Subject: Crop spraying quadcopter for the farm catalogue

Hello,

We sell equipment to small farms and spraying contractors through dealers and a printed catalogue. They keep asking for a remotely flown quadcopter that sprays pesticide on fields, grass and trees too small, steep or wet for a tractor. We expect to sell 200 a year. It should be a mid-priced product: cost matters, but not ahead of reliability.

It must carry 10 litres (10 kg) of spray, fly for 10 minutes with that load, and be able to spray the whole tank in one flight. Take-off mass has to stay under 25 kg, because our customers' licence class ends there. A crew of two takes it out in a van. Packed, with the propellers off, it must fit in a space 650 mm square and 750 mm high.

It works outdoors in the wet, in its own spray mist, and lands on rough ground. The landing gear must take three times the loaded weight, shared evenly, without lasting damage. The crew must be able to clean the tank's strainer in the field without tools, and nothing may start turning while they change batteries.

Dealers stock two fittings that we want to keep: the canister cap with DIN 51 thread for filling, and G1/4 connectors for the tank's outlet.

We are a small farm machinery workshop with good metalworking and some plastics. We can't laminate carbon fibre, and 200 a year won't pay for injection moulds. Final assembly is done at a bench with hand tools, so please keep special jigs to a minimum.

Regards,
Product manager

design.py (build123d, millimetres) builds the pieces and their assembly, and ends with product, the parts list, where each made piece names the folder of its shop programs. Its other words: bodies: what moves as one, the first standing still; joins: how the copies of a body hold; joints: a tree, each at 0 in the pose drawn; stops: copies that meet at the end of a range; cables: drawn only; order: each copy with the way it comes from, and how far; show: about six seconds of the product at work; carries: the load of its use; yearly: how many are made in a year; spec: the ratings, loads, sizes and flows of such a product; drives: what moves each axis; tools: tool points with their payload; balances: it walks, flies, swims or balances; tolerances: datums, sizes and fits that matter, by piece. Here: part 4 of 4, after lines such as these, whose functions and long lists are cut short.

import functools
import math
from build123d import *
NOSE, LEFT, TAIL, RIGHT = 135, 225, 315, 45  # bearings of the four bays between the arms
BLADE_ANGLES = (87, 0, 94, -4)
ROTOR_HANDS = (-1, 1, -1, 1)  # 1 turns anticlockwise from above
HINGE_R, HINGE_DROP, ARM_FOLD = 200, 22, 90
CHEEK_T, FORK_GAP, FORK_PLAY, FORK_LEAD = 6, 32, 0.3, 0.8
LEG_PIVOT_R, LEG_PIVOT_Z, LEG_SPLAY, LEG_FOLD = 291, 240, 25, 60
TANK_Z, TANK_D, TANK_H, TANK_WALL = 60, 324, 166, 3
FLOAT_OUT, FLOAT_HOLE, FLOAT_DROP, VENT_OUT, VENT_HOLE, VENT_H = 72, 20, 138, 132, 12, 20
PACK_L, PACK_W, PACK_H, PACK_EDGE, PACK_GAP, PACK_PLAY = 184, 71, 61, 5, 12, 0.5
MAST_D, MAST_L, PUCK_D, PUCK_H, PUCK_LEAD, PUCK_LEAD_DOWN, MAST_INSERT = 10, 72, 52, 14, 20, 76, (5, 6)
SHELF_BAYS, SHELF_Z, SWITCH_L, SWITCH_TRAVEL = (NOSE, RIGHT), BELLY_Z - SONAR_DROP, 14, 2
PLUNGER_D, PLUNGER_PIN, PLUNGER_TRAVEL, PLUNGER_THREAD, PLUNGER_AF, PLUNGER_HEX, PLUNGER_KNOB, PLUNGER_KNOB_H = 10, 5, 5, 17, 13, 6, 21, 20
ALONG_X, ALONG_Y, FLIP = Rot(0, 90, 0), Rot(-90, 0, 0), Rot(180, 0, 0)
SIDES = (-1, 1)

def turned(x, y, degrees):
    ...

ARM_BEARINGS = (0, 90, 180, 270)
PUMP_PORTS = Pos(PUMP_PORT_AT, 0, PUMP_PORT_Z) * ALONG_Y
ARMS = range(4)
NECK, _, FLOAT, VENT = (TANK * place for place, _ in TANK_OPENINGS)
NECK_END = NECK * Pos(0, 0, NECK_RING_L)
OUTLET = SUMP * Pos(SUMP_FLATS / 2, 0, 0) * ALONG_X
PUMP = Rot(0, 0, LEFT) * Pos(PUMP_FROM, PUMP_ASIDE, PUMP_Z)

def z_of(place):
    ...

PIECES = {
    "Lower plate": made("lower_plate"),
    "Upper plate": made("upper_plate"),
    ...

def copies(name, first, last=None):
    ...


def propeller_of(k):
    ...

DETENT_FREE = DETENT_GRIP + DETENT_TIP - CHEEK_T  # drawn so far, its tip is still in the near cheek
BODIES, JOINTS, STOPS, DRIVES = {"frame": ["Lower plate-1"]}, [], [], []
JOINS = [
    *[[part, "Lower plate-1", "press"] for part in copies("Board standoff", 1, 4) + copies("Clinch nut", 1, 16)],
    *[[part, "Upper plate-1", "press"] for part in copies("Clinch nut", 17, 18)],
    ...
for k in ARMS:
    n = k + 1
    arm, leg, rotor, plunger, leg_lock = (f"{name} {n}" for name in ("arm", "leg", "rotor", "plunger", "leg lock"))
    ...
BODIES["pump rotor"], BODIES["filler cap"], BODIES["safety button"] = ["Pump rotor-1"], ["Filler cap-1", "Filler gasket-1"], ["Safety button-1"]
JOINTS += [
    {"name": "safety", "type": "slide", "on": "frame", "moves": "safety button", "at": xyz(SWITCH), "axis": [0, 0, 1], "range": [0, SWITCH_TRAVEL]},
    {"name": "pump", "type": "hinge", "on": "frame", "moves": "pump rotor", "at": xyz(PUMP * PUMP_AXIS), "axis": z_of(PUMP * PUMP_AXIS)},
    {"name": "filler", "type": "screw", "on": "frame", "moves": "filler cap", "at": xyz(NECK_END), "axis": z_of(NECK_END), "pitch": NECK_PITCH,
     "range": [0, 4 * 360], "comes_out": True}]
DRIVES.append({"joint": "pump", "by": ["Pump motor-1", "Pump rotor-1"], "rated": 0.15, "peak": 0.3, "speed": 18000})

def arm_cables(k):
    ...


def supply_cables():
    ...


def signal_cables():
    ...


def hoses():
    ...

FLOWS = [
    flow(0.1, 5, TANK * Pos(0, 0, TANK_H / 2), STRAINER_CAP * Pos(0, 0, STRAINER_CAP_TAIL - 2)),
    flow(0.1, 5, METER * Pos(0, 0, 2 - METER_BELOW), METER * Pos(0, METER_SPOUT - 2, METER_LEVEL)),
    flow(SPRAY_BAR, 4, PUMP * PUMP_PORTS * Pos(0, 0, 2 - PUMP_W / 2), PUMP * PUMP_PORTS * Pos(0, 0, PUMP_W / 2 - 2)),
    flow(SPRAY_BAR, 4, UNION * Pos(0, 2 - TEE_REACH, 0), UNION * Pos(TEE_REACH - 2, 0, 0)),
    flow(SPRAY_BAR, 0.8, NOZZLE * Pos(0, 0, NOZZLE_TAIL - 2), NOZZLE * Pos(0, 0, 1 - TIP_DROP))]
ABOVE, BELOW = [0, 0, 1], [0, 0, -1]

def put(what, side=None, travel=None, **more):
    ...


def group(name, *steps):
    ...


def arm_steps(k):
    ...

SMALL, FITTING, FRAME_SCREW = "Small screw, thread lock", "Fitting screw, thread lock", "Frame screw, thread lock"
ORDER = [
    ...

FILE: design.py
    put("@pump", ABOVE, 50), put(copies("Pump foot screw, thread lock", 1, 4), ABOVE, 40), put("Flow meter-1", ABOVE, 75), put("Meter nut-1", BELOW, 25),
    put("Suction hose clip-1", BELOW, 15), put("Suction hose clip-2", z_of(PUMP * PUMP_PORTS), 10), put("Suction hose clip-3", z_of(PUMP * PUMP_PORTS * FLIP), 10),
    put("Delivery hose clip-1", z_of(PUMP * PUMP_PORTS), 10),
    put("Controller tray-1", ABOVE, 30), put(copies(SMALL, 1, 4), ABOVE, 30), put("Flight controller-1", ABOVE, 30),
    put(copies("Hose tee", 1, 3) + ["Hose elbow-1"] + copies("Battery socket", 1, 2), ABOVE, 30),
    group("deck", put("Upper plate-1"), put(copies("Clinch nut", 17, 18), BELOW, 5),
          put(["Radio receiver-1", "Compass-1", *copies("Lead grommet", 1, 2), *copies("Battery pad", 1, 4)], ABOVE, 10)),
    put("@deck", ABOVE, 30), put(copies(FRAME_SCREW, 25, 48) + copies(FITTING, 1, 8), ABOVE, 15),
    *[step for k in ARMS for step in arm_steps(k)],
    group("strainer", put("Strainer cap-1"), put("Strainer gasket-1", z_of(OUTLET * FLIP), 15), put("Suction strainer-1", z_of(OUTLET * FLIP), 10),
          put("Strainer housing-1", z_of(OUTLET * FLIP), 50), put("Suction hose clip-4", z_of(OUTLET), 15)),
    group("tank", put("Tank-1"), put("Filler ring-1", z_of(NECK), 10), put("Sump-1", BELOW, 10),
          put(["Float grommet-1", "Vent grommet-1"], ABOVE, 10), put(["Float switch-1", "Tank vent-1"], ABOVE, FLOAT_DROP + 5),
          put("Sump outlet-1", z_of(OUTLET), 10), put("@strainer", z_of(OUTLET), 40), put(copies("Tank hanger", 1, 4), ABOVE, 50),
          put(["Filler cap-1", "Filler gasket-1"], z_of(NECK_END), 20)),
    put("@tank", BELOW, 60), put(copies("Tank washer", 1, 4), BELOW, 10), put(copies("Tank bolt, thread lock", 1, 4), BELOW, 70),
    group("lid", put("Box lid-1"), put("Lid gasket-1", BELOW, 10), put("Box vent-1", ABOVE, 10)), put("@lid", ABOVE, 20), put(copies(SMALL, 9, 12), ABOVE, 20),
    group("divider", put("Battery divider-1"), put("Mast insert-1", ABOVE, 10), put("Satellite antenna-1", ABOVE, 10)),
    put("@divider", ABOVE, 20), put(copies(FITTING, 19, 20), ABOVE, 30),
    *[put(pack, path=[[0, 0, 5], [*turned(0, s * (PUCK_D - PACK_GAP + 1) / 2, TAIL), 0], [0, 0, 90]]) for s, pack in zip(SIDES, copies("Battery", 1, 2))],
    put(copies("Battery strap", 1, 2), in_place="tied"), put(copies("Battery plug", 1, 2), ABOVE, 15),
    group("cover", put("Cover crown-1"), put(copies("Cover skirt", 1, 4), BELOW, 10)), put("@cover", ABOVE, 150),
    *[put(cord, in_place="threaded") for cord in copies("Hem cord", 1, 4)],  # sewn in beforehand and only hooked now
    put([propeller_of(k) for k in ARMS], ABOVE, 15), put(copies("Hub washer", 1, 4), ABOVE, 10), put(copies("Hub screw, thread lock", 1, 16), ABOVE, 18),
]


def reamed(at):
    return {"general": "ISO 2768-mK", "features": [{"at": at, "size": "H7", "ra": 0.8}]}


def on_all(joint, value):
    return {f"{joint} {k + 1}": value for k in ARMS}


def spraying(turns, pump_turns):
    return {**{f"rotor {k + 1}": 360 * turns * ROTOR_HANDS[k] for k in ARMS}, "pump": 360 * pump_turns}


PARKED = {f"rotor {k + 1}": 360 * 7 * ROTOR_HANDS[k] + (95 - BLADE_ANGLES[k] + ARM_BEARINGS[k]) % (180 * ROTOR_HANDS[k]) for k in ARMS}

SHOW = [
    {"move": {"safety": SWITCH_TRAVEL}, "seconds": 0.2}, {"light": True, "seconds": 0.2}, {"move": spraying(1, 0), "seconds": 0.6},
    {"move": spraying(7, 6), "seconds": 2.2, "steady": True},
    {"move": {**PARKED, "safety": 0, **on_all("plunger", PLUNGER_TRAVEL), **on_all("leg lock", DETENT_FREE)}, "seconds": 0.6},
    {"move": on_all("leg", LEG_FOLD), "seconds": 0.6}, {"move": on_all("leg lock", 0), "seconds": 0.3},
    {"move": on_all("fold", ARM_FOLD), "seconds": 1.3}, {"move": on_all("plunger", 0), "seconds": 0.2}]

product = {
    "name": "Agricultural spraying quadcopter drone, 10 L",
    "yearly": 200,
    "pieces": PIECES,
    "bodies": BODIES,
    "joins": JOINS,
    "joints": JOINTS,
    "stops": STOPS,
    "drives": DRIVES,
    "tools": [{"on": "Tank-1", "at": [0, 0, TANK_Z + TANK_H], "payload_kg": 10}],
    "balances": True,
    # 44.4 V rail: two 300 A packs in series, 61 A hovering, 193 A in bursts.
    #   Leads 16 mm2, 250 A anti-spark plugs (the isolator), 200 A fuse between the packs, lugs, 250 A terminals, board, shunts.
    #   Each rotor motor: XT60, two 12 AWG leads, its 80 A speed controller, three 12 AWG phases through the arm; 15 A hovering, 48 A peak. No brake, no encoder.
    #   The controllers limit their own current; their feeds have no fuse, which would drop the aircraft if it opened.
    #   Pump: 5 A fuse on the board, three-core lead for supply and command, its own driver, 1.4 A.
    # 12 V rail: 1 A fuse and converter on the board, 1 A. Four light strips: MOSFET and a resettable fuse each on the board, a two-core lead through each arm.
    # 5 V rail: 1 A fuse and converter on the board, 0.9 A, eight-core link to the flight controller, which also carries current and voltage readings and the commands for lights and pump.
    #   From the flight controller, one sheathed lead each: four speed controllers, flow meter, float switch, height sensor, satellite unit, compass, receiver, safety switch.
    # Fail-safe: a lost link, a low battery or an empty tank stops the pump only. The aircraft hovers, returns by satellite and lands on its height sensor.
    # Limits: 6 m/s, 5 m over crop or trees, and a satellite fence 50 m inside cleared ground. If one rotor fails, the others stop within 0.3 s.
    # Stop: the safety switch under the hem, reached between the rotor discs, cuts the command to speed controllers and pump while packs and cover are handled.
    #   In the air only the radio's guarded stop or a failed rotor does so.
    # Liquid: self-sealing outlet, strainer in its housing, 12 mm hose, flow meter, pump, three tees and an elbow, an 8 mm hose through each arm, anti-drip valve, tip. 1.6 L/min at 3 bar.
    # Each bundle's loop wears a braided sleeve, and its phases part at bullet plugs there and under the motor. These and the small plugs at the board aren't drawn
    "cables": [*(c for k in ARMS for c in arm_cables(k)), *supply_cables(), *signal_cables(), *hoses()],
    "order": ORDER,
    "show": SHOW,
    "tolerances": {
        "Arm root": reamed([0, (FORK_GAP + CHEEK_T) / 2, -HINGE_DROP]), "Arm socket": reamed([0, 0, -HINGE_DROP]), "Leg cheek": reamed([0, 0, 0]), "Leg knuckle": reamed([0, 0, 0])},
    "carries": [{"on": ["Tank-1"], "newtons": 100}],
    "spec": {"grams": 14500,
             "volts": 44.4, "watts": 2700, "run_hours": 0.17, "use": "outdoor, wet", "rpm": 3000,
             "mates": [["Sump-1", "G1/4"]], "flows": FLOWS},
}
